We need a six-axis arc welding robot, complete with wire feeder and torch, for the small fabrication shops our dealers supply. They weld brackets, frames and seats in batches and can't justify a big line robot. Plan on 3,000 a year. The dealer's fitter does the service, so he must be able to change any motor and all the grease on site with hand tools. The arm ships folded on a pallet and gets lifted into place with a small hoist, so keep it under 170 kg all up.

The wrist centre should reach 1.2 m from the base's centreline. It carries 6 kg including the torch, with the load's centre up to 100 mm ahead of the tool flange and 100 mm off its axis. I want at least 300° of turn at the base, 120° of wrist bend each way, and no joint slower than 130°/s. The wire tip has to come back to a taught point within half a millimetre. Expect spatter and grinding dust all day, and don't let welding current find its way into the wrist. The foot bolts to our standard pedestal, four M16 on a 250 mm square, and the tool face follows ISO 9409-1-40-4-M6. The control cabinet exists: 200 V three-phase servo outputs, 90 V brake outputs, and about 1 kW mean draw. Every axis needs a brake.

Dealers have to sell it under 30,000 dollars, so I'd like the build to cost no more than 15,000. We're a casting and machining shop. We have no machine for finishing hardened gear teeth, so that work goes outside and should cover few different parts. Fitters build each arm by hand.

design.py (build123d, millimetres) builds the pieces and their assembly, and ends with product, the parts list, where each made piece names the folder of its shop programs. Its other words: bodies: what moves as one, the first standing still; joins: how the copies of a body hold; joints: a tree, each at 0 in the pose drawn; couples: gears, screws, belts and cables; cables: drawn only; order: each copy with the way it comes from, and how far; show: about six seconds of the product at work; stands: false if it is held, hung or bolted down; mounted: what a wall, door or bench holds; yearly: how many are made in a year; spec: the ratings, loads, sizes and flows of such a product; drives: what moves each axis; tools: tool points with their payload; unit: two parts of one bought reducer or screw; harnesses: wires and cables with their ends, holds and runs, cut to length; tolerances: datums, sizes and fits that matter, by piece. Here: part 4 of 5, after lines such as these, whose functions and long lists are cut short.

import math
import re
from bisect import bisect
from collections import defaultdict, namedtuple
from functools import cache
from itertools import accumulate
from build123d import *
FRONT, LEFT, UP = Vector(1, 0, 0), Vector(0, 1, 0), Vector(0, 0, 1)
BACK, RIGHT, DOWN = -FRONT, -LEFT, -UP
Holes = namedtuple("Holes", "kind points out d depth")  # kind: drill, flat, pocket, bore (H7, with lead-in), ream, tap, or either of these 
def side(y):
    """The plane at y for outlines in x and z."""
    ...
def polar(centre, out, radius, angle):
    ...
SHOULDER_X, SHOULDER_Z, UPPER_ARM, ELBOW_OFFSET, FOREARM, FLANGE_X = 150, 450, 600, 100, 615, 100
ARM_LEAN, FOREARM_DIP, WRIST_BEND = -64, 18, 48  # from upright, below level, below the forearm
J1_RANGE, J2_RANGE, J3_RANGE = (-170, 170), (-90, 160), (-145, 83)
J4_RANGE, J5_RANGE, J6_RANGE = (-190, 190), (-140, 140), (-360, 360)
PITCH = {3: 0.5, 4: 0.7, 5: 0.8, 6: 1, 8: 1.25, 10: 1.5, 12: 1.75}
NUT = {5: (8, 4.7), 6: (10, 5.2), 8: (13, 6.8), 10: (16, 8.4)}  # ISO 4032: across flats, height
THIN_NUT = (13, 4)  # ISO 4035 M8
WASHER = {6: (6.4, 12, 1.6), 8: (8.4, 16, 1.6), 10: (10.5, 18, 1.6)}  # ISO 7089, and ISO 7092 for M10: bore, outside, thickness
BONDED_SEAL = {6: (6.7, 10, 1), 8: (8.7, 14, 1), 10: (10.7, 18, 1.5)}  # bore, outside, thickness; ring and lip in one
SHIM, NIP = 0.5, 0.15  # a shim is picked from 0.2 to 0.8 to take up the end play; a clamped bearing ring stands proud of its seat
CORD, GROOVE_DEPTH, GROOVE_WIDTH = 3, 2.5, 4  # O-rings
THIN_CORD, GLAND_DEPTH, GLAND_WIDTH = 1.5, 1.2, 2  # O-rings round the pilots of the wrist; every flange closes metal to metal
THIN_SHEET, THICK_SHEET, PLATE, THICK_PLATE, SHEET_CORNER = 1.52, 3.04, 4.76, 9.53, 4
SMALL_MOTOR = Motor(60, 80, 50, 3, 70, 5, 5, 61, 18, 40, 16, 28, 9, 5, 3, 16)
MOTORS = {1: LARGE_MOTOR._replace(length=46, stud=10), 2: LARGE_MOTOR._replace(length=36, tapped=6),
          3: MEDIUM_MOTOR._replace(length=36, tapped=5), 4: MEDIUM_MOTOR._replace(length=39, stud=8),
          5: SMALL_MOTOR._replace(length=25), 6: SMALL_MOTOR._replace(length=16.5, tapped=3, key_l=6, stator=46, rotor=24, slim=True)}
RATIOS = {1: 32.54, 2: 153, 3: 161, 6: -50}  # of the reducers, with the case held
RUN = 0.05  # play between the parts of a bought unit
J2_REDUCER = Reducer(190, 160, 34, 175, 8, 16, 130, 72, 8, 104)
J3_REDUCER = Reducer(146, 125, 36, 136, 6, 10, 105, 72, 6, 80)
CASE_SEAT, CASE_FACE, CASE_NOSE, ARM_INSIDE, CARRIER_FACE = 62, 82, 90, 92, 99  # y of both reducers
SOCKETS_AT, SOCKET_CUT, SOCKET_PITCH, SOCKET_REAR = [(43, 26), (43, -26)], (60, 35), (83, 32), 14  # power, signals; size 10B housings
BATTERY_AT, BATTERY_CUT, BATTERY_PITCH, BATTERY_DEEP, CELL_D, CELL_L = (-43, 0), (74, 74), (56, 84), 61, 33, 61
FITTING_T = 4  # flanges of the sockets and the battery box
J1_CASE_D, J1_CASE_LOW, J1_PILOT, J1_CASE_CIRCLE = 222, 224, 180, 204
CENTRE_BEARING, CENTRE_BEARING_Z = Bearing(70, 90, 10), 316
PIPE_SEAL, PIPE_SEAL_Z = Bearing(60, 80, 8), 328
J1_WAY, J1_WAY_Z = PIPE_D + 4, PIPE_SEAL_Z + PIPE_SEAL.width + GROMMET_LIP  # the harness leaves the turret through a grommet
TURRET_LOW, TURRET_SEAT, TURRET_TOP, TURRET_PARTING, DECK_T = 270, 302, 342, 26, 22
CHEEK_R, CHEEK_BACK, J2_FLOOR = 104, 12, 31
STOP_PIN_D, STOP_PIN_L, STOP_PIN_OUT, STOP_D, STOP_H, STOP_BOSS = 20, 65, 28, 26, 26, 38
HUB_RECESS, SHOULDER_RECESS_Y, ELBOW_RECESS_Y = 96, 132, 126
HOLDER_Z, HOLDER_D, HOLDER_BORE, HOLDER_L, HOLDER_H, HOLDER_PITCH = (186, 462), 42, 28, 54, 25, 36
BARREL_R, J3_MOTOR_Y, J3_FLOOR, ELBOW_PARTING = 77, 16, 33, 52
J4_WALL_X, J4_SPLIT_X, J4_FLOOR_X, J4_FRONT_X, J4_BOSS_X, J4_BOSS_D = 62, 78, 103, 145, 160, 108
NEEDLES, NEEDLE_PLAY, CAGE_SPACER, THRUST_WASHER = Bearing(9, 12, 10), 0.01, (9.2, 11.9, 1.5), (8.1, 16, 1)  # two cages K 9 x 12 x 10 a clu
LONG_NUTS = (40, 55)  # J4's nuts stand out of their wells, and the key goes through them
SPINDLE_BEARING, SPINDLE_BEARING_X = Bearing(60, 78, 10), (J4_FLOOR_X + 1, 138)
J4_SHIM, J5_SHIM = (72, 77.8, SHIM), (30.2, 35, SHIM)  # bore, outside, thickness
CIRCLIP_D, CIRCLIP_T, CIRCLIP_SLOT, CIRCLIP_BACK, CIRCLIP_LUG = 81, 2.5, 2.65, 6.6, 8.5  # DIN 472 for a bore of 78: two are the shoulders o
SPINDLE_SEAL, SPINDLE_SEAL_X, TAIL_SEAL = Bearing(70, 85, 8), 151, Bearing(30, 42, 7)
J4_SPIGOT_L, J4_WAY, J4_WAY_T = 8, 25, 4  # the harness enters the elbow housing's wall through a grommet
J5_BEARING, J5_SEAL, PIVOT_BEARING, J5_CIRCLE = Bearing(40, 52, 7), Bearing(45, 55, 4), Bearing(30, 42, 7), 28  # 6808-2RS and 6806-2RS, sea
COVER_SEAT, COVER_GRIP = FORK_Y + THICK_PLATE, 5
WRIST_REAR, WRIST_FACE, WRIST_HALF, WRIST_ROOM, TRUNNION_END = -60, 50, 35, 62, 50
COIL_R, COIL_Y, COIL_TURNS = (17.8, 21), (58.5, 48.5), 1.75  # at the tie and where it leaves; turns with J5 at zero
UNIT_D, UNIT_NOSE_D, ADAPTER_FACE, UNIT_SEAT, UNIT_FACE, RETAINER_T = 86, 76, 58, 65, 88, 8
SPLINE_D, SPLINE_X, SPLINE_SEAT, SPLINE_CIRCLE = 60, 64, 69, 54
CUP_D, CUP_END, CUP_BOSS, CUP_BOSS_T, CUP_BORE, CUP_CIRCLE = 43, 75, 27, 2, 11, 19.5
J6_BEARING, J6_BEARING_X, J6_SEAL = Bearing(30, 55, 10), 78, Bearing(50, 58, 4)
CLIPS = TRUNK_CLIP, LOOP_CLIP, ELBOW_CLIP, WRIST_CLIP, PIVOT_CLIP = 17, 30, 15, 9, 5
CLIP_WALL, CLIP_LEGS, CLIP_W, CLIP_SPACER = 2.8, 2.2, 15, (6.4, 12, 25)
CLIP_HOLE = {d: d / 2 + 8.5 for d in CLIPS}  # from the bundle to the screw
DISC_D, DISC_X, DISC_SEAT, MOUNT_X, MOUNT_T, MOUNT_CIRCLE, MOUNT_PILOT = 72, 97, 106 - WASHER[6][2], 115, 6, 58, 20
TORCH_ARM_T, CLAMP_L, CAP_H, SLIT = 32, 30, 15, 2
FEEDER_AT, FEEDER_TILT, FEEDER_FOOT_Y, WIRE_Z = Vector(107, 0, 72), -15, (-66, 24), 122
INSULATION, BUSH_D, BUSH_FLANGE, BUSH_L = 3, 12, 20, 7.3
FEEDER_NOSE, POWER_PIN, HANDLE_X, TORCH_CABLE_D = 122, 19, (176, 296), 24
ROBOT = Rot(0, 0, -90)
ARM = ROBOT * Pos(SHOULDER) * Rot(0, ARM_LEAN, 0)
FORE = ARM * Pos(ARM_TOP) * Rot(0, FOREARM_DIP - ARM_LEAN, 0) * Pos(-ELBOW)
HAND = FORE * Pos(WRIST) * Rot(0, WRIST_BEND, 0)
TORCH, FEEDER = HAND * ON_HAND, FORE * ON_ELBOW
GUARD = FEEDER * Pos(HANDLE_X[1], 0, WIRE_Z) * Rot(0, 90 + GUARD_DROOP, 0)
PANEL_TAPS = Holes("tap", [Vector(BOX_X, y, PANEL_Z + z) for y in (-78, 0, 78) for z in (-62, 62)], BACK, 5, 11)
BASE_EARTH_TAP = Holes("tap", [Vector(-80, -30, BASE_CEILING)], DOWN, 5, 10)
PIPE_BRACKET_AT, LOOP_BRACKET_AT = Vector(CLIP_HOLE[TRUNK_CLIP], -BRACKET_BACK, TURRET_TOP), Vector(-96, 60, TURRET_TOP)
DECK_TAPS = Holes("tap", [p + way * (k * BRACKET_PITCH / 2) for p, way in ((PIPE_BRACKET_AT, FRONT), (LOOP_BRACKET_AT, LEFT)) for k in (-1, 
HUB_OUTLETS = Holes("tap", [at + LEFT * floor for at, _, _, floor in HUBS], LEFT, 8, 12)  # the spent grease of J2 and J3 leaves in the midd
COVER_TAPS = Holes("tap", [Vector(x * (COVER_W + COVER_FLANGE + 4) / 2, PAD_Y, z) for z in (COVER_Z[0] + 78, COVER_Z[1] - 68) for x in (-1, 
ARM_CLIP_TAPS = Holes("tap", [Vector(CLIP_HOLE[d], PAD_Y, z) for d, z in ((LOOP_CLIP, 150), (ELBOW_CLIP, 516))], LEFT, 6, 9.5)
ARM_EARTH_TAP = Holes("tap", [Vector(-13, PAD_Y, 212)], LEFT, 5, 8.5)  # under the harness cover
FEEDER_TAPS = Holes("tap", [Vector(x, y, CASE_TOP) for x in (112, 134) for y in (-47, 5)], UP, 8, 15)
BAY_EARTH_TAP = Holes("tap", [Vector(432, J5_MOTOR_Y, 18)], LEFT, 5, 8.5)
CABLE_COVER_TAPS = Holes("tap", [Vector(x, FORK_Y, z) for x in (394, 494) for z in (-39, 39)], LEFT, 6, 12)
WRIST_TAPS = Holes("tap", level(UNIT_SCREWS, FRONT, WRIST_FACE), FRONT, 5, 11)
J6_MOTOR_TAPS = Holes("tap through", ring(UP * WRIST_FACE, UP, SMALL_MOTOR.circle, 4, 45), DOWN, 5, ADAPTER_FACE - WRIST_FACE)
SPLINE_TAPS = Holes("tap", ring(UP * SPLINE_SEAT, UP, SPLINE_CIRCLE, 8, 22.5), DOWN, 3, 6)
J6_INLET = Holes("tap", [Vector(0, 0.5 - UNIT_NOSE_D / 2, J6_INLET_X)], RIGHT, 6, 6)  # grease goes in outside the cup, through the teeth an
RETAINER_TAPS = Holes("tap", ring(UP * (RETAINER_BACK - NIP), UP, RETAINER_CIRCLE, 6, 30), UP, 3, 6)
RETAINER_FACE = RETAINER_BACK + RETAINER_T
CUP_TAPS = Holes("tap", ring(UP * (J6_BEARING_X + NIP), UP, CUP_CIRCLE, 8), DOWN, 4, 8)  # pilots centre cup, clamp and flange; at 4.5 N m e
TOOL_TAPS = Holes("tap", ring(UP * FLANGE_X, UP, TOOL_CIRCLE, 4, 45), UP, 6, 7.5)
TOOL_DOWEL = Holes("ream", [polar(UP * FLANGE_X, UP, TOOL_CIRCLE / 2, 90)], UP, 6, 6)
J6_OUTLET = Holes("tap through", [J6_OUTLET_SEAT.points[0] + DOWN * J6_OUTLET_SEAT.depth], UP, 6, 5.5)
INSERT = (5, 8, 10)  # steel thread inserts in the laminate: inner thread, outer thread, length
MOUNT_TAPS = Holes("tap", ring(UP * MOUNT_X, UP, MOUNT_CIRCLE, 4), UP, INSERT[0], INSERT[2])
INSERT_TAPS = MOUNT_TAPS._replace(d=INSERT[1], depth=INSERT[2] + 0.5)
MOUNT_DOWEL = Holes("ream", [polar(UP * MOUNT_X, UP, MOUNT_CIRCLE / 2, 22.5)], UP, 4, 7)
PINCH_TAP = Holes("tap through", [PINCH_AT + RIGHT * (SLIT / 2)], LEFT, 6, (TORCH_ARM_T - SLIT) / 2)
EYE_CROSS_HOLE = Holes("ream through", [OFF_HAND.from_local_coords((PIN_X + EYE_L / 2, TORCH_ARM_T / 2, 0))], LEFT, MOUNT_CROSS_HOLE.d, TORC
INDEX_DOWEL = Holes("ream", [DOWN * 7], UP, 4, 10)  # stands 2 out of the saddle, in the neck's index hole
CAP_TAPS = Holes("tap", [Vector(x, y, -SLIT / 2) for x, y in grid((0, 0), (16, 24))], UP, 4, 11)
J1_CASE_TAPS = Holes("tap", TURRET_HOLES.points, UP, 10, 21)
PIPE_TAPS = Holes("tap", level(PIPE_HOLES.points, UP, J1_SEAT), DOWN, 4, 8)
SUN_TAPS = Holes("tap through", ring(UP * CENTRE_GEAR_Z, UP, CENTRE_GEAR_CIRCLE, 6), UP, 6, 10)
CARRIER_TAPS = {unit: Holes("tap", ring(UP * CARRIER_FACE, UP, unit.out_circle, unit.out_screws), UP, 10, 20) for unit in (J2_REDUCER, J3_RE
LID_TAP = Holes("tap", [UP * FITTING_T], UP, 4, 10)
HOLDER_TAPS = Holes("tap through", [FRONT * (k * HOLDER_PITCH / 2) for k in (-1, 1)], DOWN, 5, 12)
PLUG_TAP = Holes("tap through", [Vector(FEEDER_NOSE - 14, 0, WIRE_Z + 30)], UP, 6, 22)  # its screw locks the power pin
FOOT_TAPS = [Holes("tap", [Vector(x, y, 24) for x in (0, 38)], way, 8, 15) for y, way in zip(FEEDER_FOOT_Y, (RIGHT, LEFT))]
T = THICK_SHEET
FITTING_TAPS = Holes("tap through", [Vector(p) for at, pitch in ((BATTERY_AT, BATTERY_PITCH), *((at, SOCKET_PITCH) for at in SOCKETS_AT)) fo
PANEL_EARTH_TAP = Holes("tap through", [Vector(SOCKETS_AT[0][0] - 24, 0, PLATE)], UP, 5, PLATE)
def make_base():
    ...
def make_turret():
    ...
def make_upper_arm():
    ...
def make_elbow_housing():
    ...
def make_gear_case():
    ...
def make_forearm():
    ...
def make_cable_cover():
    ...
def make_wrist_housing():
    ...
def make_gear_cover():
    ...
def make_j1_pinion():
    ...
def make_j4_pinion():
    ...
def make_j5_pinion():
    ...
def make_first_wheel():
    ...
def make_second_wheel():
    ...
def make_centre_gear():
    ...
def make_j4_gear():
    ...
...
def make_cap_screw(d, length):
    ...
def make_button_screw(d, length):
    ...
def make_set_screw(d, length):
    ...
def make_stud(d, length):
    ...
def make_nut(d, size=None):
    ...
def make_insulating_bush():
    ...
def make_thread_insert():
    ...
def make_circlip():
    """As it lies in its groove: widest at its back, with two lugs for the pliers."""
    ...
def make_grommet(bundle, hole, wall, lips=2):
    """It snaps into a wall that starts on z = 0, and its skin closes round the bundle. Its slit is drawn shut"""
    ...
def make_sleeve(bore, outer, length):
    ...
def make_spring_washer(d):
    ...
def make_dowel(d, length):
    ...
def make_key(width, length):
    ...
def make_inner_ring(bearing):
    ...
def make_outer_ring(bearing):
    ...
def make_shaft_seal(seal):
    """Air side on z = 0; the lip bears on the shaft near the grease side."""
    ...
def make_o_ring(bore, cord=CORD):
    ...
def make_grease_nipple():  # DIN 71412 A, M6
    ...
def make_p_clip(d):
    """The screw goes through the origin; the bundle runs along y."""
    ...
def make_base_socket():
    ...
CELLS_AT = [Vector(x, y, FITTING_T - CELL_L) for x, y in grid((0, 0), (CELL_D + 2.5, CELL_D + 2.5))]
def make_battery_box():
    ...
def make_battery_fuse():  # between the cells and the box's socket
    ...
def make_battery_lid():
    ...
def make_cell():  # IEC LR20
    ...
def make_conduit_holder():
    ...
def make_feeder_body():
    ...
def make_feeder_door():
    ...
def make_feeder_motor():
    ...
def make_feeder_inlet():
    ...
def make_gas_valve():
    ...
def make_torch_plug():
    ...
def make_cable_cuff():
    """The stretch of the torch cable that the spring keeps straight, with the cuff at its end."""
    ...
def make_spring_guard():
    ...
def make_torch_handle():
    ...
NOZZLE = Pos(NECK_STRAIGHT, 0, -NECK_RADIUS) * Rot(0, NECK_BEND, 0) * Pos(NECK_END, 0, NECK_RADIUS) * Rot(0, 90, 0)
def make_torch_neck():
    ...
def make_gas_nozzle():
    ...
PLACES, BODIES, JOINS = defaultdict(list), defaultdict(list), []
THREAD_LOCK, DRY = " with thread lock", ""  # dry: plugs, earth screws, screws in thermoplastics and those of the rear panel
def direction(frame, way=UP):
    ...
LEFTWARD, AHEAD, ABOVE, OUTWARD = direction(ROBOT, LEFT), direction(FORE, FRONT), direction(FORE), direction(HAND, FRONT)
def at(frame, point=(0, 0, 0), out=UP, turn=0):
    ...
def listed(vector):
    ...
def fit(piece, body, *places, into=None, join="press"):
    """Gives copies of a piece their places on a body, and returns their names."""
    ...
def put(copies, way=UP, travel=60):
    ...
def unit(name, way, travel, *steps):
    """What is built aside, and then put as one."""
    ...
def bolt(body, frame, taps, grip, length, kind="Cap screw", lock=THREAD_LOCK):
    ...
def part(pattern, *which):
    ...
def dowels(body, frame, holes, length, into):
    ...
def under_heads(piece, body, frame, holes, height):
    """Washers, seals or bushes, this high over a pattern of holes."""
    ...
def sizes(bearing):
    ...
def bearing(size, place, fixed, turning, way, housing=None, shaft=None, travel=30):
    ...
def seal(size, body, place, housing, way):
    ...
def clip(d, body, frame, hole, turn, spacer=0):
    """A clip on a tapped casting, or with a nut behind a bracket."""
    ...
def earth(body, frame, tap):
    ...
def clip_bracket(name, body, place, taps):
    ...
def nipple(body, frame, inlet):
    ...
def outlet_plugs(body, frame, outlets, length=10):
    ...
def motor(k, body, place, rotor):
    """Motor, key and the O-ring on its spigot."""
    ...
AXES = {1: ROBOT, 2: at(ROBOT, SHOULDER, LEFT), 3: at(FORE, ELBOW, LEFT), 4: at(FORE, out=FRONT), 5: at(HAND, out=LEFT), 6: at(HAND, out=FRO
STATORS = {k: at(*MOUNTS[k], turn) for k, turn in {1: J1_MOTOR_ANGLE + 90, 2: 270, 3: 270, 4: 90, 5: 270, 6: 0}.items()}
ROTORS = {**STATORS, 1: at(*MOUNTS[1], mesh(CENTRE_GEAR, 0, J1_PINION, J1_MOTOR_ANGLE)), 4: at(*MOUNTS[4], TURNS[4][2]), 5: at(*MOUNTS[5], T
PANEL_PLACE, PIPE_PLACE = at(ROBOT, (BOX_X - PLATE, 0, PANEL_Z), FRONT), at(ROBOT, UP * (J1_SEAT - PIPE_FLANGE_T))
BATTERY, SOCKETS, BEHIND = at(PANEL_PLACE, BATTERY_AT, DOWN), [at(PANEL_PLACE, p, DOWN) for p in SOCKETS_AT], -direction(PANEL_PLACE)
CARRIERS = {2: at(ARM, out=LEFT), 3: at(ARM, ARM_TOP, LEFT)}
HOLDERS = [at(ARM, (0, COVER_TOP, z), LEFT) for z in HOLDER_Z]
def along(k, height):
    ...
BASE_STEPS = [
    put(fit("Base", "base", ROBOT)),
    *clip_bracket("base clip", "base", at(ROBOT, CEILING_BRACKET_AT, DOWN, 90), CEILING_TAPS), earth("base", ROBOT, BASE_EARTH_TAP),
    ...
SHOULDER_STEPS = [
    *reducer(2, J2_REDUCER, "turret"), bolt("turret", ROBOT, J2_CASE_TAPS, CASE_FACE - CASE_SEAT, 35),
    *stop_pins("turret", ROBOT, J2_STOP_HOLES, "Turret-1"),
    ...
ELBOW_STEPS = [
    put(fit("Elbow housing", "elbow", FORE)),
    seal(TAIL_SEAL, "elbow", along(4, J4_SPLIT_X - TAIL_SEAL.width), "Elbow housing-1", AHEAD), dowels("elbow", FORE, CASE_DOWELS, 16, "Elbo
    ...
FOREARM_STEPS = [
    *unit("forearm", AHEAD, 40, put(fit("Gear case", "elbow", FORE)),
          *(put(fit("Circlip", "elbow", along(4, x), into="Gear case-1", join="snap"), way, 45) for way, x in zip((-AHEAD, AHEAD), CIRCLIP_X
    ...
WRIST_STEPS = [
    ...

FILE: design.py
    *unit("flange unit", OUTWARD, 110, put(fit("Flange housing", "wrist", AXES[6])), bearing(J6_BEARING, along(6, J6_BEARING_X), "wrist", "flange", OUTWARD),
          put(fit("Bearing retainer", "wrist", AXES[6]), OUTWARD), bolt("wrist", AXES[6], RETAINER_TAPS, NIP + RETAINER_T - 3, 10),
          seal(J6_SEAL, "wrist", at(HAND, FRONT * RETAINER_FACE, BACK), "Bearing retainer-1", OUTWARD),
          *unit("tool flange", OUTWARD, 60, put(fit("Tool flange", "flange", AXES[6])), dowels("flange", AXES[6], TOOL_DOWEL, 16, "Tool flange-1")),
          put(fit("Bearing clamp", "flange", AXES[6]), -OUTWARD),
          put(fit("Flexspline", "flange", AXES[6]) + fit("Circular spline", "wrist", AXES[6]), -OUTWARD),
          bolt("flange", AXES[6], CUP_TAPS, NIP + J6_BEARING_X - CUP_END + CUP_BOSS_T, 12),
          bolt("wrist", AXES[6], SPLINE_TAPS, SPLINE_SEAT - SPLINE_X, 10), nipple("wrist", AXES[6], J6_INLET), *outlet_plugs("flange", AXES[6], J6_OUTLET, 6),
          put(fit("O-ring 60 thin", "wrist", along(6, ADAPTER_FACE + GLAND_DEPTH / 2)), -OUTWARD), put(fit("Motor adapter", "wrist", AXES[6], into="Flange housing-1"), -OUTWARD),
          *unit("J6 motor", -OUTWARD, 40, *motor(6, "wrist", STATORS[6], ROTORS[6]), put(fit("Wave generator", "J6 rotor", AXES[6]), OUTWARD),
                put(fit("Cap screw M3x8" + THREAD_LOCK, "J6 rotor", along(6, SPLINE_SEAT)), OUTWARD)),
          bolt("wrist", AXES[6], J6_MOTOR_TAPS, SMALL_MOTOR.plate, 12)),
    bolt("wrist", HAND, WRIST_TAPS, UNIT_SEAT - WRIST_FACE, 25)]

ARM_STEPS = [
    *unit("arm unit", -LEFTWARD, 40, *ELBOW_STEPS, *FOREARM_STEPS, *WRIST_STEPS),
    put(fit("Hub plate", "upper arm", CARRIERS[3] * Pos(0, 0, ELBOW_RECESS_Y)), LEFTWARD),
    bolt("upper arm", CARRIERS[3], CARRIER_TAPS[J3_REDUCER], ELBOW_RECESS_Y + T - CARRIER_FACE, 45), *outlet_plugs("upper arm", ARM, HUB_OUTLETS)]

COVER_STEPS = [  # the harness goes in through the open rear of the base, and is long enough to be pinned with the panel lying in front of it
    earth("upper arm", ARM, ARM_EARTH_TAP),
    *clip(LOOP_CLIP, "upper arm", ARM, part(ARM_CLIP_TAPS, 0), 90), *clip(ELBOW_CLIP, "upper arm", ARM, part(ARM_CLIP_TAPS, 1), 90),
    put(fit("J1 grommet", "turret", along(1, J1_WAY_Z), into="Turret-1"), UP, 15),  # both are slit, and go round the laid harness
    put(fit("J4 grommet", "elbow", at(FORE, FRONT * J4_WALL_X, BACK), into="Elbow housing-1"), -AHEAD, 12),
    *clip_bracket("pipe clip", "turret", at(ROBOT, PIPE_BRACKET_AT, UP, 90), part(DECK_TAPS, 0, 1)),
    *unit("connector panel", BEHIND, 90, put(fit("Connector panel", "base", PANEL_PLACE)), earth("base", PANEL_PLACE, PANEL_EARTH_TAP),
          put(fit("Base socket", "base", *SOCKETS) + fit("Battery box", "base", BATTERY) + fit("Battery fuse", "base", BATTERY), BEHIND, 80),
          bolt("base", PANEL_PLACE, FITTING_TAPS, FITTING_T, 8, lock=DRY)),
    bolt("base", ROBOT, PANEL_TAPS, PLATE, 12, lock=DRY),
    put(fit("Cell", "base", *(BATTERY * Pos(p) for p in CELLS_AT)), BEHIND, 70),
    put(fit("Battery lid", "base", BATTERY * Pos(0, 0, FITTING_T)), BEHIND), bolt("base", BATTERY, LID_TAP, FITTING_T, 12, lock=DRY),
    *unit("harness cover", LEFTWARD, 50, put(fit("Harness cover", "upper arm", ARM)), put(fit("Conduit holder", "upper arm", *HOLDERS), LEFTWARD),
          *(bolt("upper arm", holder, HOLDER_TAPS, THIN_SHEET, 12, "Button screw", DRY) for holder in HOLDERS)),
    bolt("upper arm", ARM, COVER_TAPS, THIN_SHEET, 10, "Button screw"),
    put(fit("Cable cover", "forearm", FORE), LEFTWARD), bolt("forearm", FORE, CABLE_COVER_TAPS, THICK_PLATE + COVER_GRIP, 25)]

WELDING_STEPS = [
    put(fit("Feeder bracket", "elbow", FORE), ABOVE), bolt("elbow", FORE, FEEDER_TAPS, PLATE, 16),
    put(fit("Insulating plate", "elbow", *(FEEDER * side(y).location for y in (FEEDER_FOOT_Y[0], FEEDER_FOOT_Y[1] + INSULATION))), ABOVE),
    *(under_heads("Insulating bush", "elbow", FEEDER, taps, INSULATION + PLATE) for taps in FOOT_TAPS),
    put([name for piece in ("Feeder body", "Feeder door", "Feeder motor", "Feeder inlet", "Gas valve") for name in fit(piece, "elbow", FEEDER)], ABOVE),
    *(under_heads("Washer M8", "elbow", FEEDER, taps, 2 * INSULATION + PLATE) for taps in FOOT_TAPS),
    *(bolt("elbow", FEEDER, taps, 2 * INSULATION + PLATE + WASHER[8][2], 25) for taps in FOOT_TAPS),
    put(fit("Torch plug", "elbow", FEEDER) + fit("Cable cuff", "elbow", GUARD) + fit("Spring guard", "elbow", GUARD), direction(FEEDER, FRONT)),
    bolt("elbow", FEEDER, PLUG_TAP, POWER_PIN / 2 - RUN - 5, 25),
    put(fit("Insulating disc", "flange", AXES[6]), OUTWARD), under_heads("Washer M6", "flange", AXES[6], TOOL_TAPS, DISC_SEAT - FLANGE_X),
    bolt("flange", AXES[6], TOOL_TAPS, DISC_SEAT + WASHER[6][2] - FLANGE_X, 12),
    under_heads("Thread insert", "flange", AXES[6], INSERT_TAPS, 0), dowels("flange", AXES[6], MOUNT_DOWEL, 10, "Insulating disc-1"),
    put(fit("Torch mount", "flange", AXES[6]), OUTWARD), bolt("flange", AXES[6], MOUNT_TAPS, MOUNT_T, 16),
    put(fit("Torch arm", "flange", TORCH, into="Torch mount-1", join="clamp"), OUTWARD), dowels("flange", TORCH, EYE_CROSS_HOLE, 30, "Torch mount-1"),
    bolt("flange", TORCH, PINCH_TAP, (TORCH_ARM_T + SLIT) / 2 - 6, 20), dowels("flange", TORCH, INDEX_DOWEL, 10, "Torch arm-1"),
    put(fit("Torch neck", "flange", TORCH, into="Torch arm-1", join="clamp") + fit("Torch handle", "flange", TORCH) + fit("Gas nozzle", "flange", TORCH * NOZZLE), direction(TORCH)),
    put(fit("Torch cap", "flange", TORCH), direction(TORCH)), bolt("flange", TORCH, CAP_TAPS, CAP_H + SLIT / 2, 25)]


def placed(piece, shape):
    return [place * shape for place in PLACES[piece]]


if __name__ == "__main__":
    assembly = Compound(children=[
        *placed("Base", make_base()),  # Base
        *placed("Clip bracket", make_clip_bracket()),  # Clip bracket
        *placed("Cable pipe", make_cable_pipe()),  # Cable pipe
        *placed("Stop block", make_stop_block()),  # Stop block
        *placed("Centre gear", make_centre_gear()),  # Centre gear
        *placed("Turret", make_turret()),  # Turret
        *placed("Stop sleeve", make_sleeve(STOP_PIN_D - 0.2, STOP_D, STOP_H)),  # Stop sleeve
        *placed("Grease nipple", make_grease_nipple()),  # Grease nipple
        *placed("J1 pinion", make_j1_pinion()),  # J1 pinion
        *placed("Upper arm", make_upper_arm()),  # Upper arm
        *placed("Elbow housing", make_elbow_housing()),  # Elbow housing
        *placed("Elbow bracket", make_elbow_bracket()),  # Elbow bracket
        *placed("Gear case", make_gear_case()),  # Gear case
        *placed("J4 shim", make_sleeve(*J4_SHIM)),  # J4 shim
        *placed("J4 spindle", make_spindle()),  # J4 spindle
        *placed("Forearm", make_forearm()),  # Forearm
        *placed("J4 gear", make_j4_gear()),  # J4 gear
        *placed("Second pinion", make_second_pinion()),  # Second pinion
        *placed("Third pinion", make_third_pinion()),  # Third pinion
        *placed("Eccentric axle", make_eccentric_axle()),  # Eccentric axle
        *placed("Needle cage", make_sleeve(NEEDLES.bore + NEEDLE_PLAY, NEEDLES.outer, NEEDLES.width)),  # Needle cage
        *placed("Cage spacer", make_sleeve(*CAGE_SPACER)),  # Cage spacer
        *placed("Thrust washer", make_sleeve(*THRUST_WASHER)),  # Thrust washer
        *placed("Circlip", make_circlip()),  # Circlip
        *placed("J4 liner", make_liner()),  # J4 liner
        *placed("J4 grommet", make_grommet(WRIST_CLIP, J4_WAY, J4_WAY_T)),  # J4 grommet
        *placed("J1 grommet", make_grommet(TRUNK_CLIP, J1_WAY, TURRET_TOP - J1_WAY_Z, lips=1)),  # J1 grommet
        *placed("First wheel", make_first_wheel()),  # First wheel
        *placed("Second wheel", make_second_wheel()),  # Second wheel
        *placed("J4 pinion", make_j4_pinion()),  # J4 pinion
        *placed("Wrist housing", make_wrist_housing()),  # Wrist housing
        *placed("J5 gear", make_j5_gear()),  # J5 gear
        *placed("J5 pinion", make_j5_pinion()),  # J5 pinion
        *placed("Gear cover", make_gear_cover()),  # Gear cover
        *placed("Flange housing", make_flange_housing()),  # Flange housing
        *placed("Bearing retainer", make_bearing_retainer()),  # Bearing retainer
        *placed("Tool flange", make_tool_flange()),  # Tool flange
        *placed("Bearing clamp", make_bearing_clamp()),  # Bearing clamp
        *placed("Flexspline", make_flexspline()),  # Flexspline
        *placed("Circular spline", make_circular_spline()),  # Circular spline
        *placed("Motor adapter", make_motor_adapter()),  # Motor adapter
        *placed("Wave generator", make_wave_generator()),  # Wave generator
        *placed("Shoulder plate", make_shoulder_plate()),  # Shoulder plate
        *placed("Hub plate", make_hub_plate()),  # Hub plate
        *placed("Connector panel", make_connector_panel()),  # Connector panel
        *placed("Base socket", make_base_socket()),  # Base socket
        *placed("Battery box", make_battery_box()),  # Battery box
        *placed("Battery fuse", make_battery_fuse()),  # Battery fuse
        *placed("Cell", make_cell()),  # Cell
        *placed("Battery lid", make_battery_lid()),  # Battery lid
        *placed("Harness cover", make_harness_cover()),  # Harness cover
        *placed("Conduit holder", make_conduit_holder()),  # Conduit holder
        *placed("J5 shim", make_sleeve(*J5_SHIM)),  # J5 shim
        *placed("Clip spacer", make_sleeve(*CLIP_SPACER)),  # Clip spacer
        *placed("Fork cheek", make_fork_cheek()),  # Fork cheek
        *placed("Cable drum", make_cable_drum()),  # Cable drum
        *placed("Cable cover", make_cable_cover()),  # Cable cover
        *placed("Feeder bracket", make_feeder_bracket()),  # Feeder bracket
        *placed("Insulating plate", make_insulating_plate()),  # Insulating plate
        *placed("Insulating bush", make_insulating_bush()),  # Insulating bush
        *placed("Feeder body", make_feeder_body()),  # Feeder body
        *placed("Feeder door", make_feeder_door()),  # Feeder door
        *placed("Feeder motor", make_feeder_motor()),  # Feeder motor
        *placed("Feeder inlet", make_feeder_inlet()),  # Feeder inlet
        *placed("Gas valve", make_gas_valve()),  # Gas valve
        *placed("Torch plug", make_torch_plug()),  # Torch plug
        *placed("Cable cuff", make_cable_cuff()),  # Cable cuff
        *placed("Spring guard", make_spring_guard()),  # Spring guard
        *placed("Insulating disc", make_insulating_disc()),  # Insulating disc
        *placed("Thread insert", make_thread_insert()),  # Thread insert
        *placed("Torch mount", make_torch_mount()),  # Torch mount
        *placed("Torch arm", make_torch_arm()),  # Torch arm
        *placed("Torch neck", make_torch_neck()),  # Torch neck
        *placed("Torch handle", make_torch_handle()),  # Torch handle
        *placed("Gas nozzle", make_gas_nozzle()),  # Gas nozzle
        *placed("Torch cap", make_torch_cap()),  # Torch cap
        *placed("J1 reducer carrier", make_j1_carrier()),  # J1 reducer carrier
        *placed("J1 reducer case", make_j1_case()),  # J1 reducer case
        *placed("J1 sun gear", make_j1_sun()),  # J1 sun gear
        *placed("J1 stator", make_stator(MOTORS[1])),  # J1 stator
        *placed("J1 winding", make_winding(MOTORS[1])),  # J1 winding
        *placed("J1 brake", make_brake(MOTORS[1])),  # J1 brake
        *placed("J1 encoder", make_encoder(MOTORS[1])),  # J1 encoder
        *placed("J1 encoder cap", make_encoder_cap(MOTORS[1])),  # J1 encoder cap
        *placed("J1 rotor", make_rotor(MOTORS[1])),  # J1 rotor
        *placed("J2 reducer case", make_reducer_case(J2_REDUCER)),  # J2 reducer case
        *placed("J2 reducer carrier", make_reducer_carrier(J2_REDUCER)),  # J2 reducer carrier
        *placed("J2 stator", make_stator(MOTORS[2])),  # J2 stator
        *placed("J2 winding", make_winding(MOTORS[2])),  # J2 winding
        *placed("J2 brake", make_brake(MOTORS[2])),  # J2 brake
        *placed("J2 encoder", make_encoder(MOTORS[2])),  # J2 encoder
        *placed("J2 encoder cap", make_encoder_cap(MOTORS[2])),  # J2 encoder cap
        *placed("J2 rotor", make_rotor(MOTORS[2])),  # J2 rotor
        *placed("J2 input gear", make_input_gear(MOTORS[2], CHEEK_BACK)),  # J2 input gear
        *placed("J3 reducer case", make_reducer_case(J3_REDUCER)),  # J3 reducer case
        *placed("J3 reducer carrier", make_reducer_carrier(J3_REDUCER)),  # J3 reducer carrier
        *placed("J3 stator", make_stator(MOTORS[3])),  # J3 stator
        *placed("J3 winding", make_winding(MOTORS[3])),  # J3 winding
        *placed("J3 brake", make_brake(MOTORS[3])),  # J3 brake
        *placed("J3 encoder", make_encoder(MOTORS[3])),  # J3 encoder
        *placed("J3 encoder cap", make_encoder_cap(MOTORS[3])),  # J3 encoder cap
        *placed("J3 rotor", make_rotor(MOTORS[3])),  # J3 rotor
        *placed("J3 input gear", make_input_gear(MOTORS[3], J3_MOTOR_Y)),  # J3 input gear
        *placed("J4 stator", make_stator(MOTORS[4])),  # J4 stator
        *placed("J4 winding", make_winding(MOTORS[4])),  # J4 winding
        *placed("J4 brake", make_brake(MOTORS[4])),  # J4 brake
        *placed("J4 encoder", make_encoder(MOTORS[4])),  # J4 encoder
        *placed("J4 encoder cap", make_encoder_cap(MOTORS[4])),  # J4 encoder cap
        *placed("J4 rotor", make_rotor(MOTORS[4])),  # J4 rotor
        *placed("J5 stator", make_stator(MOTORS[5])),  # J5 stator
        *placed("J5 winding", make_winding(MOTORS[5])),  # J5 winding
        *placed("J5 brake", make_brake(MOTORS[5])),  # J5 brake
        *placed("J5 encoder", make_encoder(MOTORS[5])),  # J5 encoder
        *placed("J5 encoder cap", make_encoder_cap(MOTORS[5])),  # J5 encoder cap
        *placed("J5 rotor", make_rotor(MOTORS[5])),  # J5 rotor
        *placed("J6 stator", make_stator(MOTORS[6])),  # J6 stator
        *placed("J6 winding", make_winding(MOTORS[6])),  # J6 winding
        *placed("J6 brake", make_brake(MOTORS[6])),  # J6 brake
        *placed("J6 encoder", make_encoder(MOTORS[6])),  # J6 encoder
        *placed("J6 encoder cap", make_encoder_cap(MOTORS[6])),  # J6 encoder cap
        *placed("J6 rotor", make_rotor(MOTORS[6])),  # J6 rotor
        *placed("Bearing 30x42x7 inner", make_inner_ring(PIVOT_BEARING)),  # Bearing 30x42x7 inner
        *placed("Bearing 30x42x7 outer", make_outer_ring(PIVOT_BEARING)),  # Bearing 30x42x7 outer
        *placed("Bearing 30x55x10 inner", make_inner_ring(J6_BEARING)),  # Bearing 30x55x10 inner
        *placed("Bearing 30x55x10 outer", make_outer_ring(J6_BEARING)),  # Bearing 30x55x10 outer
        *placed("Bearing 40x52x7 inner", make_inner_ring(J5_BEARING)),  # Bearing 40x52x7 inner
        *placed("Bearing 40x52x7 outer", make_outer_ring(J5_BEARING)),  # Bearing 40x52x7 outer
        *placed("Bearing 60x78x10 inner", make_inner_ring(SPINDLE_BEARING)),  # Bearing 60x78x10 inner
        *placed("Bearing 60x78x10 outer", make_outer_ring(SPINDLE_BEARING)),  # Bearing 60x78x10 outer
        *placed("Bearing 70x90x10 inner", make_inner_ring(CENTRE_BEARING)),  # Bearing 70x90x10 inner
        *placed("Bearing 70x90x10 outer", make_outer_ring(CENTRE_BEARING)),  # Bearing 70x90x10 outer
        *placed("Seal 30x42x7", make_shaft_seal(TAIL_SEAL)),  # Seal 30x42x7
        *placed("Seal 45x55x4", make_shaft_seal(J5_SEAL)),  # Seal 45x55x4
        *placed("Seal 50x58x4", make_shaft_seal(J6_SEAL)),  # Seal 50x58x4
        *placed("Seal 60x80x8", make_shaft_seal(PIPE_SEAL)),  # Seal 60x80x8
        *placed("Seal 70x85x8", make_shaft_seal(SPINDLE_SEAL)),  # Seal 70x85x8
        *placed("Bonded seal M6", make_sleeve(*BONDED_SEAL[6])),  # Bonded seal M6
        *placed("Bonded seal M8", make_sleeve(*BONDED_SEAL[8])),  # Bonded seal M8
        *placed("Bonded seal M10", make_sleeve(*BONDED_SEAL[10])),  # Bonded seal M10
        *placed("Button screw M5x8", make_button_screw(5, 8)),  # Button screw M5x8
        *placed("Button screw M5x10 with thread lock", make_button_screw(5, 10)),  # Button screw M5x10 with thread lock
        *placed("Button screw M5x12", make_button_screw(5, 12)),  # Button screw M5x12
        *placed("Button screw M6x6", make_button_screw(6, 6)),  # Button screw M6x6
        *placed("Button screw M6x8", make_button_screw(6, 8)),  # Button screw M6x8
        *placed("Button screw M8x10", make_button_screw(8, 10)),  # Button screw M8x10
        *placed("Cap screw M3x8 with thread lock", make_cap_screw(3, 8)),  # Cap screw M3x8 with thread lock
        *placed("Cap screw M3x10 with thread lock", make_cap_screw(3, 10)),  # Cap screw M3x10 with thread lock
        *placed("Cap screw M4x8", make_cap_screw(4, 8)),  # Cap screw M4x8
        *placed("Cap screw M4x10 with thread lock", make_cap_screw(4, 10)),  # Cap screw M4x10 with thread lock
        *placed("Cap screw M4x12", make_cap_screw(4, 12)),  # Cap screw M4x12
        *placed("Cap screw M4x12 with thread lock", make_cap_screw(4, 12)),  # Cap screw M4x12 with thread lock
        *placed("Cap screw M4x25 with thread lock", make_cap_screw(4, 25)),  # Cap screw M4x25 with thread lock
        *placed("Cap screw M5x12", make_cap_screw(5, 12)),  # Cap screw M5x12
        *placed("Cap screw M5x12 with thread lock", make_cap_screw(5, 12)),  # Cap screw M5x12 with thread lock
        *placed("Cap screw M5x16 with thread lock", make_cap_screw(5, 16)),  # Cap screw M5x16 with thread lock
        *placed("Cap screw M5x25 with thread lock", make_cap_screw(5, 25)),  # Cap screw M5x25 with thread lock
        *placed("Cap screw M6x10 with thread lock", make_cap_screw(6, 10)),  # Cap screw M6x10 with thread lock
        *placed("Cap screw M6x12 with thread lock", make_cap_screw(6, 12)),  # Cap screw M6x12 with thread lock
        *placed("Cap screw M6x14 with thread lock", make_cap_screw(6, 14)),  # Cap screw M6x14 with thread lock
        *placed("Cap screw M6x16 with thread lock", make_cap_screw(6, 16)),  # Cap screw M6x16 with thread lock
        *placed("Cap screw M6x20 with thread lock", make_cap_screw(6, 20)),  # Cap screw M6x20 with thread lock
        *placed("Cap screw M6x25 with thread lock", make_cap_screw(6, 25)),  # Cap screw M6x25 with thread lock
        *placed("Cap screw M6x30 with thread lock", make_cap_screw(6, 30)),  # Cap screw M6x30 with thread lock
        *placed("Cap screw M6x35 with thread lock", make_cap_screw(6, 35)),  # Cap screw M6x35 with thread lock
        *placed("Cap screw M6x70 with thread lock", make_cap_screw(6, 70)),  # Cap screw M6x70 with thread lock
        *placed("Cap screw M6x80 with thread lock", make_cap_screw(6, 80)),  # Cap screw M6x80 with thread lock
        *placed("Cap screw M8x16 with thread lock", make_cap_screw(8, 16)),  # Cap screw M8x16 with thread lock
        *placed("Cap screw M8x20 with thread lock", make_cap_screw(8, 20)),  # Cap screw M8x20 with thread lock
        *placed("Cap screw M8x25 with thread lock", make_cap_screw(8, 25)),  # Cap screw M8x25 with thread lock
        *placed("Cap screw M8x35 with thread lock", make_cap_screw(8, 35)),  # Cap screw M8x35 with thread lock
        *placed("Cap screw M10x45 with thread lock", make_cap_screw(10, 45)),  # Cap screw M10x45 with thread lock
        *placed("Cap screw M10x50 with thread lock", make_cap_screw(10, 50)),  # Cap screw M10x50 with thread lock
        *placed("Cap screw M10x55 with thread lock", make_cap_screw(10, 55)),  # Cap screw M10x55 with thread lock
        *placed("Cap screw M12x80 with thread lock", make_cap_screw(12, 80)),  # Cap screw M12x80 with thread lock
        *placed("Dowel 4x10", make_dowel(4, 10)),  # Dowel 4x10
        *placed("Dowel 5x14", make_dowel(5, 14)),  # Dowel 5x14
        *placed("Dowel 5x30", make_dowel(5, 30)),  # Dowel 5x30
        *placed("Dowel 6x16", make_dowel(6, 16)),  # Dowel 6x16
        *placed("Dowel 10x20", make_dowel(10, 20)),  # Dowel 10x20
        *placed("Dowel 20x65", make_dowel(20, 65)),  # Dowel 20x65
        *placed("Draw bolt M5x35 with thread lock", make_stud(5, 35)),  # Draw bolt M5x35 with thread lock
        *placed("Draw bolt M6x40 with thread lock", make_stud(6, 40)),  # Draw bolt M6x40 with thread lock
        *placed("Key 2x6", make_key(2, 6)),  # Key 2x6
        *placed("Key 3x6", make_key(3, 6)),  # Key 3x6
        *placed("Key 3x16", make_key(3, 16)),  # Key 3x16
        *placed("Key 5x20", make_key(5, 20)),  # Key 5x20
        *placed("Long nut M8x40 with thread lock", make_nut(8, (NUT[8][0], 40))),  # Long nut M8x40 with thread lock
        *placed("Long nut M8x55 with thread lock", make_nut(8, (NUT[8][0], 55))),  # Long nut M8x55 with thread lock
        *placed("Nut M5", make_nut(5)),  # Nut M5
        *placed("Nut M6", make_nut(6)),  # Nut M6
        *placed("Nut M8", make_nut(8)),  # Nut M8
        *placed("Nut M10", make_nut(10)),  # Nut M10
        *placed("O-ring 50 thin", make_o_ring(50, THIN_CORD)),  # O-ring 50 thin
        *placed("O-ring 60", make_o_ring(60)),  # O-ring 60
        *placed("O-ring 60 thin", make_o_ring(60, THIN_CORD)),  # O-ring 60 thin
        *placed("O-ring 75", make_o_ring(75)),  # O-ring 75
        *placed("O-ring 100", make_o_ring(100)),  # O-ring 100
        *placed("O-ring 105", make_o_ring(105)),  # O-ring 105
        *placed("O-ring 120", make_o_ring(120)),  # O-ring 120
        *placed("O-ring 125", make_o_ring(125)),  # O-ring 125
        *placed("O-ring 150", make_o_ring(150)),  # O-ring 150
        *placed("O-ring 155", make_o_ring(155)),  # O-ring 155
        *placed("O-ring 175", make_o_ring(175)),  # O-ring 175
        *placed("P-clip 5", make_p_clip(5)),  # P-clip 5
        *placed("P-clip 9", make_p_clip(9)),  # P-clip 9
        *placed("P-clip 15", make_p_clip(15)),  # P-clip 15
        *placed("P-clip 17", make_p_clip(17)),  # P-clip 17
        *placed("P-clip 30", make_p_clip(30)),  # P-clip 30
        *placed("Set screw M3x4 with thread lock", make_set_screw(3, 4)),  # Set screw M3x4 with thread lock
        *placed("Spring washer M5", make_spring_washer(5)),  # Spring washer M5
        *placed("Spring washer M6", make_spring_washer(6)),  # Spring washer M6
        *placed("Spring washer M8", make_spring_washer(8)),  # Spring washer M8
        *placed("Spring washer M10", make_spring_washer(10)),  # Spring washer M10
        *placed("Thin nut M8 with thread lock", make_nut(8, THIN_NUT)),  # Thin nut M8 with thread lock
        *placed("Washer M6", make_sleeve(*WASHER[6])),  # Washer M6
        *placed("Washer M8", make_sleeve(*WASHER[8])),  # Washer M8
        *placed("Washer M10", make_sleeve(*WASHER[10])),  # Washer M10
    ])


# ---- The product
YELLOW, BLACK, STEEL, ALUMINIUM = "#f2c40f paint", "black paint", "bright steel", "aluminium"
CAST_ALUMINIUM, BAR_ALUMINIUM, GEAR_STEEL, SHAFT_STEEL, SHEET_STEEL = "aluminium A356", "aluminium 6061-T6", "case-hardening steel 16MnCr5", "alloy steel 42CrMo4", "mild steel S235"
# The foundry delivers the aluminium castings heat-treated to T6, and the shaft steel comes quenched and tempered.
MADE = [(["Base"], "cast iron", YELLOW),
        (["Turret", "Upper arm", "Elbow housing", "Gear case", "Forearm", "Cable cover", "Gear cover", "Wrist housing"], CAST_ALUMINIUM, YELLOW),
        (["Centre gear", "J1 pinion", "J4 pinion", "J5 pinion", "Second pinion", "Third pinion", "First wheel", "Second wheel", "J4 gear", "J5 gear", "Eccentric axle"], GEAR_STEEL, STEEL),
        (["Cable pipe", "J4 spindle", "Tool flange", "Bearing clamp"], SHAFT_STEEL, STEEL),
        (["Flange housing", "Bearing retainer"], "steel C45", "blackened steel"), (["Stop block"], SHAFT_STEEL, "blackened steel"),
        (["Motor adapter", "Fork cheek"], BAR_ALUMINIUM, YELLOW), (["Torch mount"], "aluminium 7075-T6", ALUMINIUM), (["Torch arm", "Torch cap"], BAR_ALUMINIUM, ALUMINIUM),
        (["Insulating disc", "Insulating plate"], "phenolic laminate", "dark grey plastic"), (["J4 liner", "Cable drum"], "acetal (POM)", "white plastic"),
        (["Harness cover", "Elbow bracket"], SHEET_STEEL, YELLOW), (["Connector panel", "Feeder bracket"], SHEET_STEEL, BLACK), (["Clip bracket"], SHEET_STEEL, "zinc steel"),
        (["Shoulder plate", "Hub plate"], SHEET_STEEL, YELLOW)]
RATINGS = {1: (4, 1000, 9500), 2: (4, 1000, 9500), 3: (2, 500, 3800), 4: (1, 400, 3400), 5: (0.65, 200, 1250), 6: (0.4, 130, 900)}  # of the motors: N m, W, grams
DRIVES = {1: (437, 1200, 150), 2: (490, 1029, 160), 3: (167, 412, 170), 4: (40, 100, 400), 5: (30, 70, 400), 6: (11, 23, 500)}  # at the joints: N m, peak, degrees a second


def threads(*patterns):
    return [{"male": kind == "stud", "d": d, "pitch": PITCH[d], "from": listed(p), "to": listed(p - out * depth)} for kind, points, out, d, depth in patterns for p in points]


def bought(name, material, finish, grams, *tapped):
    return {"bought": name, "material": material, "finish": finish, **({"grams": round(grams, 1)} if grams else {}), **({"threads": threads(*tapped)} if threads(*tapped) else {})}


def motor_pieces(k):
    torque, watts, grams = RATINGS[k]
    name = f"AC servo motor J{k}, 200 V {watts} W, {torque} N m, 5000 rpm at most, flange {MOTORS[k].flange}, with 90 V brake and absolute encoder"
    return {f"J{k} stator": bought(name, "steel", BLACK, 0.44 * grams), f"J{k} winding": bought(name, "copper", "copper", 0.18 * grams),
            f"J{k} rotor": bought(name, "steel", STEEL, 0.2 * grams, shaft_thread(MOTORS[k])), f"J{k} brake": bought(name, "steel", BLACK, 0.165 * grams),
            f"J{k} encoder": bought(name, "FR4", "green plastic", 0.005 * grams),
            f"J{k} encoder cap": bought(name, "PBT-GF30", "black plastic" if k == 1 else "#c0281e plastic", 0.01 * grams)}


def reducer_pieces(k, size, grams):
    name = f"cycloidal reducer {size.outer} mm, {RATIOS[k]} to 1, with main bearings and input gear"
    return {f"J{k} reducer case": bought(name, "steel", "blackened steel", 0.42 * grams), f"J{k} input gear": bought(name, "steel", STEEL, 190),
            f"J{k} reducer carrier": bought(name, "steel", "blackened steel", 0.58 * grams - 190, CARRIER_TAPS[size])}


def standard_part(name):
    kind, size = re.match(r"(\D+) (M?\d\S*)", name).groups()
    numbers = [int(n) for n in re.findall(r"\d+", size)]
    if kind in STANDARDS:
        painted = size.startswith("M10x") or size in ("M8x10", "M6x70")  # the screws of the hubs and of the gear case are painted over
        return {"bought": f"{STANDARDS[kind]} {size}" + " 12.9" * (kind == "Cap screw"), "finish": YELLOW if painted else "blackened steel"}
    if kind == "O-ring":
        return {"bought": f"ORING {size}x{THIN_CORD if 'thin' in name else CORD}"}
    spaced = " x ".join(map(str, numbers))
    if size in (sizes(J5_BEARING), sizes(PIVOT_BEARING)) and kind == "Bearing":
        spaced += ", 2RS: sealed both sides and greased for life"
    return {"Bearing": bought(f"{'crossed roller' if size == sizes(J6_BEARING) else 'thin section ball'} bearing {spaced}", "bearing steel", "ground steel", 0),
            "Seal": bought(f"rotary shaft seal {spaced}, type A, nbr", "rubber NBR", "black rubber", 0),
            "Key": bought(f"parallel key DIN6885 A {numbers[0]} x {spaced}, steel C45", "steel C45", STEEL, 0),
            "Bonded seal": bought(f"bonded sealing washer for {size}, steel and nitrile", "steel", "zinc steel", 0),
            "Spring washer": bought(f"spring lock washer {size}, DIN 127 B", "spring steel", "zinc steel", 0),
            "P-clip": bought(f"rubber-lined cable clamp {size} mm with long tab, M6", "zinc steel", YELLOW if numbers[0] == LOOP_CLIP else "zinc steel", 6 + numbers[0] / 2)}[kind]


STANDARDS = {"Cap screw": "ISO4762", "Button screw": "ISO7380", "Set screw": "ISO4026", "Draw bolt": "ROD", "Nut": "ISO4032", "Thin nut": "ISO4035", "Washer": "ISO7089", "Dowel": "ISO2338"}

J1_UNIT = f"hollow cycloidal reducer {J1_CASE_D} mm, {RATIOS[1]} to 1, with main bearings and sun gear"
J6_UNIT = "strain wave reducer, short cup component set 17, 50 to 1, 11 N m"
BATTERY_UNIT = "battery box for four D cells in series, 6 V, with a resettable fuse of 0.5 A"
FEEDER_UNIT, CABLE_UNIT, TORCH_UNIT = "MIG feeder unit for robots, with suppressed 40 V 150 W gear motor and gas valve", "MIG torch cable 350 A with power pin and guard", "gas-cooled robot MIG torch 350 A, 22 degree neck"
PIECES = {
    **{name: {"folder": name.lower().replace(" ", "_"), "material": material, "finish": finish} for names, material, finish in MADE for name in names},
    **{name: entry for k in MOTORS for name, entry in motor_pieces(k).items()},
    "J1 reducer case": bought(J1_UNIT, "steel", "blackened steel", 6300, J1_CASE_TAPS),
    "J1 reducer carrier": bought(J1_UNIT, "steel", "blackened steel", 7200, PIPE_TAPS),
    "J1 sun gear": bought(J1_UNIT, "steel", STEEL, 1100, SUN_TAPS),
    **reducer_pieces(2, J2_REDUCER, 9500), **reducer_pieces(3, J3_REDUCER, 4700),
    "Circular spline": bought(J6_UNIT, "cast iron", "grey steel", 45),
    "Flexspline": bought(J6_UNIT, "alloy steel", STEEL, 16),
    "Wave generator": bought(J6_UNIT, "bearing steel", STEEL, 45),
    **{f"J{k} shim": bought("bearing shim ring " + " x ".join(map(str, size)), "steel", STEEL, 0) for k, size in ((4, J4_SHIM), (5, J5_SHIM))},
    "Washer M10": bought("hardened small washer M10, ISO 7092, 300 HV", "steel", "blackened steel", 0),
    "Needle cage": bought("needle roller and cage assembly K 9 x 12 x 10, static rating 5 kN", "bearing steel", "ground steel", 1.5),
    "Cage spacer": bought("hardened spacer ring 9 x 12 x 1.5", "bearing steel", "ground steel", 0),
    "Thrust washer": bought("hardened thrust washer 8 x 16 x 1", "bearing steel", "ground steel", 0),
    "Circlip": bought(f"internal circlip DIN 472, {SPINDLE_BEARING.outer} x {CIRCLIP_T}", "spring steel", "blackened steel", 0),
    **{f"Long nut M8x{length}{THREAD_LOCK}": bought(f"hexagon coupling nut M8 x {length}, {NUT[8][0]} across flats, tapped right through", "steel", YELLOW, 0,
                                                    Holes("tap", [Vector()], DOWN, 8, length)) for length in LONG_NUTS},
    **{f"J{k} grommet": bought(f"slit membrane grommet for a {hole} mm hole and a {bundle} mm cable", "rubber NBR", "black rubber", 0)
       for k, hole, bundle in ((1, J1_WAY, TRUNK_CLIP), (4, J4_WAY, WRIST_CLIP))},
    "Clip spacer": bought("round spacer " + " x ".join(map(str, CLIP_SPACER)), BAR_ALUMINIUM, ALUMINIUM, 0),
    "Insulating bush": bought("flanged insulating bush for an M8 screw, glass epoxy", "FR4", "black plastic", 0),
    "Thread insert": bought("steel thread insert M5 in M8, 10 long", "steel", STEEL, 0, *(Holes(kind, [Vector()], UP, d, INSERT[2]) for kind, d in zip(("tap", "stud"), INSERT))),
    "Stop sleeve": bought(f"buffer sleeve {STOP_PIN_D} x {STOP_D} x {STOP_H}, urethane 90 Shore A", "polyurethane", "black rubber", 7),
    "Grease nipple": bought("straight cone-head grease nipple M6", "zinc steel", "zinc steel", 3.1, Holes("stud", [Vector()], UP, 6, 5.5)),
    "Base socket": bought("heavy-duty bulkhead socket, 42 crimp contacts, 250 V 10 A", "aluminium A380", "grey paint", 160),
    "Battery box": bought(BATTERY_UNIT, "ABS", "black plastic", 120, LID_TAP),
    "Battery fuse": bought(BATTERY_UNIT, "PA6", "orange plastic", 0.5),
    "Battery lid": bought(BATTERY_UNIT, "ABS", "black plastic", 25),
    "Cell": bought("alkaline cell LR20, 1.5 V", "steel", "dark grey paint", 140),
    "Conduit holder": bought(f"holder for a welding cable of {HOLDER_BORE} mm", "PA6", "black plastic", 50, HOLDER_TAPS),
    "Feeder body": bought(FEEDER_UNIT, "aluminium A380", "#7d7a74 paint", 2600, *FOOT_TAPS, PLUG_TAP),
    "Feeder door": bought(FEEDER_UNIT, "PC", "#6b6660 plastic", 150),
    "Feeder motor": bought(FEEDER_UNIT, "steel", "#23262c paint", 3200),
    "Feeder inlet": bought(FEEDER_UNIT, "PA6-GF30", "black plastic", 600),
    "Gas valve": bought(FEEDER_UNIT, "brass CW617N", "#55524c paint", 350),
    "Torch plug": bought(CABLE_UNIT, "brass C360", "#2b2e33 plastic", 700),
    "Cable cuff": bought(CABLE_UNIT, "PA6", "black plastic", 1100),
    "Spring guard": bought(CABLE_UNIT, "spring steel", "grey steel", 135),
    "Torch handle": bought(TORCH_UNIT, BAR_ALUMINIUM, "#8a8c98 paint", 380),
    "Torch neck": bought(TORCH_UNIT, "copper", "stainless steel", 260),
    "Gas nozzle": bought(TORCH_UNIT, "copper", "grey steel", 90)}
PIECES |= {name: standard_part(name) for name in PLACES if name not in PIECES}


def point(frame, *local):
    return listed((frame * Pos(*local)).position)


def hinge(name, on, moves, frame, **more):
    """Every shaft of an axis counts its turns the same way round."""
    return {"name": name, "type": "hinge", "on": on, "moves": moves, "at": listed(frame.position), "axis": listed(direction(AXES[int(name[1])])), **more}


def geared(follows, drive, small, large, *between):
    return {"follows": follows, "drive": drive, "ratio": -large.teeth / small.teeth, "between": list(between)}


LINKS = ["base", "turret", "upper arm", "elbow", "forearm", "wrist", "flange"]
POSE = {1: 0, 2: ARM_LEAN, 3: FOREARM_DIP - ARM_LEAN, 4: 0, 5: WRIST_BEND, 6: 0}
RANGES = {1: J1_RANGE, 2: J2_RANGE, 3: J3_RANGE, 4: J4_RANGE, 5: J5_RANGE, 6: J6_RANGE}
BEARINGS_AT = {1: J1_CASE_LOW + 24, 2: CASE_SEAT, 3: CASE_SEAT, 4: SPINDLE_BEARING_X[1], 5: 0, 6: J6_BEARING_X + J6_BEARING.width / 2}


def move(seconds, *angles, **more):
    return {"move": {f"J{k}": angle - POSE[k] for k, angle in zip(POSE, angles)}, "seconds": seconds, **more}


def hold(d, k):
    place = PLACES[f"P-clip {d}"][k - 1]
    return {"by": f"P-clip {d}-{k}", "at": point(place, -CLIP_HOLE[d], 0, d / 2 + CLIP_WALL), "along": listed(direction(place, LEFT))}


def plug(copy, kind, frame, mouth, out, row=LEFT, **more):
    return {"on": copy, "by": kind, "at": point(frame, *mouth), "out": listed(direction(frame, out)), "row": listed(direction(frame, row)), **more}


def lug(k, frame, tap, out):
    return plug(f"Button screw M5x8-{k}", "ring M5", frame, tap.points[0], out, tap.out)


def sleeved(*via, cover="sleeve"):
    return {"via": list(via), "cover": cover}


def motor_ends(k):
    power, encoder = motor_sockets(MOTORS[k])
    if k >= 5:
        copy = f"J{k} encoder cap-1" if MOTORS[k].slim else f"J{k} stator-1"
        return {f"M{k}": plug(copy, "Micro-Fit 2x3", STATORS[k], power, FRONT, keyed=f"housing marked J{k}"),
                f"E{k}": plug(copy, "Micro-Fit 2x4", STATORS[k], encoder, FRONT, keyed=f"housing marked J{k}")}
    return {f"M{k}": plug(f"J{k} stator-1", "M17 6", STATORS[k], power, FRONT, keyed=f"insert coded for J{k}"),
            f"E{k}": plug(f"J{k} encoder cap-1", "M12 8", STATORS[k], encoder, FRONT, keyed=f"sleeve marked J{k}")}


def inline_pairs(out, other):
    """One half of the plug pairs in the forearm's bay, where the wrist harness parts from the arm's."""
    return {name: {"body": "forearm", "by": kind, "at": point(FORE, 432, 36, z), "out": listed(direction(FORE, out)), "row": listed(AHEAD), "mates": f"{other}.{name}", "keyed": "housing marked J6"}
            for name, kind, z in (("XM6", "Micro-Fit 2x3", 14), ("XE6", "Micro-Fit 2x4", -4))}


def motor_wires(k, wrist=False):
    """From the power socket to the motor; those of J6 go to its plug pair, and on from there in the wrist harness."""
    size, amps = {1: (18, 5), 2: (18, 5), 3: (20, 2.6), 4: (20, 2), 5: (24, 1.2), 6: (24, 0.9)}[k]
    cores = [(f"U{k}", size, "red", amps), (f"V{k}", size, "white", amps), (f"W{k}", size, "black", amps), (f"PE{k}", 20 if wrist else 18, "green-yellow", 0),
             (f"BRAKE{k}+", 24, "orange", 0.25), (f"BRAKE{k}-", 24, "blue", 0.25)]
    return [[net, f"XM6.{pin}" if wrist else f"power.{6 * (k - 1) + pin}", f"XM6.{pin}" if k == 6 and not wrist else f"M{k}.{pin}", f"AWG{gauge} {colour} PTFE flex 600 V", load]
            for pin, (net, gauge, colour, load) in enumerate(cores, 1)]


def battery_wires(net, pole, colour):
    """From the battery box to a splice, and from there to each encoder's core in the signal socket."""
    return [[net, pin, f"splice.{pole}", f"AWG26 {colour}", 0.01] for pin in (f"battery.{pole}", *(f"signals.{7 * (k - 1) + 2 + pole}" for k in MOTORS))]


def encoder_cores(k, first=0):
    """Four supply cores, then the data pair and its screen; first: the pins before them in the socket that they come from."""
    cores = [("+5V", "red", 0.2), ("0V", "black", 0.2), ("BAT+", "orange", 0.01), ("BAT-", "grey", 0.01), (f"DATA{k}+", "blue", 0.01), (f"DATA{k}-", "white", 0.01), ("SCREEN", "screen", 0)]
    return [[net, str(first + pin), str(pin), colour, amps] for pin, (net, colour, amps) in enumerate(cores, 1)]


def encoder_cable(k):
    """Those of J5 and J6 twist with J4: only their data pairs are cables, and their supply cores are loose wires."""
    cores, kind, d = (slice(4, None), "2x0.14", 3.7) if k > 4 else (slice(None), "6x0.14", 4.6)
    return {"kind": f"{kind} screened twisted-pair PTFE robot cable", "d": d, "from": "signals", "to": "XE6" if k == 6 else f"E{k}", "cores": encoder_cores(k, 7 * (k - 1))[cores]}


def supply_wires(k, start, end):
    first = 7 * (k - 1) if start == "signals" else 0
    return [[net, f"{start}.{a}", f"{end}.{b}", f"AWG26 {colour} PTFE flex", amps] for net, a, b, colour, amps in encoder_cores(k, first)[:4]]


def coil():
    """Points of the wrist harness round the drum, from the cheek's side to the tie."""
    wrap, steps = 360 * COIL_TURNS + WRIST_BEND, 23
    for share in (k / steps for k in range(steps, 0, -1)):
        radius, y = COIL_R[0] + (COIL_R[1] - COIL_R[0]) * min(1, 3 * share), COIL_Y[0] + (COIL_Y[1] - COIL_Y[0]) * share
        yield point(HAND, *polar(LEFT * y, LEFT, radius, 270 - share * wrap))


# Rails, all from the controller's cabinet through the two base sockets:
# 200 V three-phase from its six-axis amplifier to M1..M6, 5 to 0.9 A (peaks of three times that);
# 90 V DC, 0.25 A a brake, from its brake output, on pins 5 and 6 of M1..M6;
# 5 V, 0.2 A and a screened serial pair from its encoder inputs to E1..E6, each screen on a contact of its own;
# 6 V from the battery box, through its 0.5 A fuse, two splices and the signal socket to E1..E6, keeps the counts while power is off.
# Each motor's frame has its earth core and lies on bare metal of its link; base, upper arm, forearm and rear panel have their own, from pins 37 to 40 of the power socket.
# The cabinet's stop circuit opens the amplifier's contactors and the brake output. The welding supply feeds the feeder, 40 V, 4 A.
SHOULDER_CONDUIT, ELBOW_WRAP = "grey conduit 23", "dark grey spiral"
HARNESSES = [
    {"name": "Arm harness", "after": f"P-clip {ELBOW_CLIP}-2",
     "ends": {**{name: plug("Connector panel-1", "heavy-duty 42", place, DOWN * SOCKET_REAR, DOWN, FRONT, drawn=f"Base socket-{k}", amps=10, keyed=f"coding pins {k}")
                 for k, name, place in zip((1, 2), ("power", "signals"), SOCKETS)},
              "battery": plug("Battery box-1", "JST XH 2", BATTERY, DOWN * (BATTERY_DEEP + 6), DOWN, FRONT),
              "base earth": lug(1, ROBOT, BASE_EARTH_TAP, LEFT), "forearm earth": lug(2, FORE, BAY_EARTH_TAP, DOWN), "arm earth": lug(3, ARM, ARM_EARTH_TAP, DOWN),
              "panel earth": lug(4, PANEL_PLACE, PANEL_EARTH_TAP, FRONT),
              "splice": {"by": "splice", "at": point(ROBOT, -42, -5, 76), "along": listed(LEFTWARD)},
              **inline_pairs(RIGHT, "Wrist harness"), **{name: end for k in range(1, 6) for name, end in motor_ends(k).items()}},
     "holds": {"base": hold(TRUNK_CLIP, 1), "pipe": {**hold(TRUNK_CLIP, 2), "after": "@pipe clip"}, "turret": hold(LOOP_CLIP, 1), "elbow": hold(ELBOW_CLIP, 1), "arm low": hold(LOOP_CLIP, 2),
               "arm high": hold(ELBOW_CLIP, 2), "tail": hold(WRIST_CLIP, 1), "bay": hold(WRIST_CLIP, 2)},
     "runs": [sleeved("power", 225, point(ROBOT, -80, 40, 74), point(ROBOT, -30, 20, 28), "base"), sleeved("signals", 192, point(ROBOT, -85, 34, 48), point(ROBOT, -32, 12, 26), "base"), ["battery", 70, "splice"], ["splice", 130, "signals"],
              sleeved("base", 401, "pipe"), ["power", 260, "base earth"], ["power", 70, "panel earth"], ["arm low", 60, "arm earth"],
              sleeved("pipe", 220, "M1"), ["pipe", 260, "E1"], sleeved("pipe", 100, "M2"), ["pipe", 200, "E2"],
              sleeved("pipe", 280, point(ROBOT, -90, 30, 545), "turret"),
              sleeved("turret", 710, point(ROBOT, -170, 120, 290), point(ROBOT, -50, 170, 280), point(ROBOT, 50, 175, 420), "arm low", cover=SHOULDER_CONDUIT),
              sleeved("arm low", 368, "arm high"), sleeved("arm high", 440, point(ARM, -30, 165, 660), "elbow", cover=ELBOW_WRAP),
              sleeved("elbow", 195, "M3"), ["elbow", 260, "E3"], sleeved("elbow", 195, "M4"), ["elbow", 225, "E4"], sleeved("elbow", 78, "tail"),
              sleeved("tail", 373, "bay"), ["bay", 58, "M5"], ["bay", 50, "E5"], ["bay", 62, "XM6"], ["bay", 58, "XE6"], ["bay", 68, "forearm earth"]],
     "wires": [*(wire for k in MOTORS for wire in motor_wires(k)), *battery_wires("BAT+", 1, "red"), *battery_wires("BAT-", 2, "black"),
               *supply_wires(5, "signals", "E5"), *supply_wires(6, "signals", "XE6"),
               *(["PE", f"power.{pin}", f"{link} earth.1", f"AWG{gauge} green-yellow PTFE flex 600 V"]
                 for pin, (link, gauge) in enumerate((("base", 16), ("arm", 18), ("forearm", 18), ("panel", 16)), 37))],
     "cables": [encoder_cable(k) for k in MOTORS]},
    # It is plugged and tied to the J6 motor on the bench and led out through the hollow pivot. From the motor to the drum's tie it turns with the wrist; J5 only bends the coil
    {"name": "Wrist harness", "after": "@flange unit",
     "ends": {**inline_pairs(LEFT, "Arm harness"), **{name: {**end, "after": "J6 stator-1"} for name, end in motor_ends(6).items()}},
     "holds": {"fork": {"at": point(FORE, 458, 56, 20), "along": listed(direction(FORE, (0.9, 0, 0.4)))}, "cheek": hold(PIVOT_CLIP, 1),
               "motor": {"tie": "J6 encoder cap-1", "at": point(HAND, -19, 23, 0), "along": listed(OUTWARD), "after": "J6 stator-1"},
               "drum": {"tie": "Cable drum-1", "at": point(HAND, -COIL_R[0], COIL_Y[0], 0), "along": listed(direction(HAND))}},
     "runs": [["XM6", 34, "fork"], ["XE6", 44, "fork"], sleeved("fork", 68, point(FORE, 480, 55, 25), "cheek"),
              sleeved("cheek", 336, *coil(), "drum"), sleeved("drum", 86, *(point(HAND, *p) for p in ((-5, 57, 12.5), (6, 51, 5), (5, 41, -3), (-3, 30, -2))), "motor"),
              ["motor", 31, "M6"], ["motor", 31, "E6"]],
     "wires": [*motor_wires(6, wrist=True), *supply_wires(6, "XE6", "E6")],
     "cables": [{"kind": "2x0.05 screened twisted-pair PTFE robot cable", "d": 2, "from": "XE6", "to": "E6", "cores": encoder_cores(6)[4:]}]},
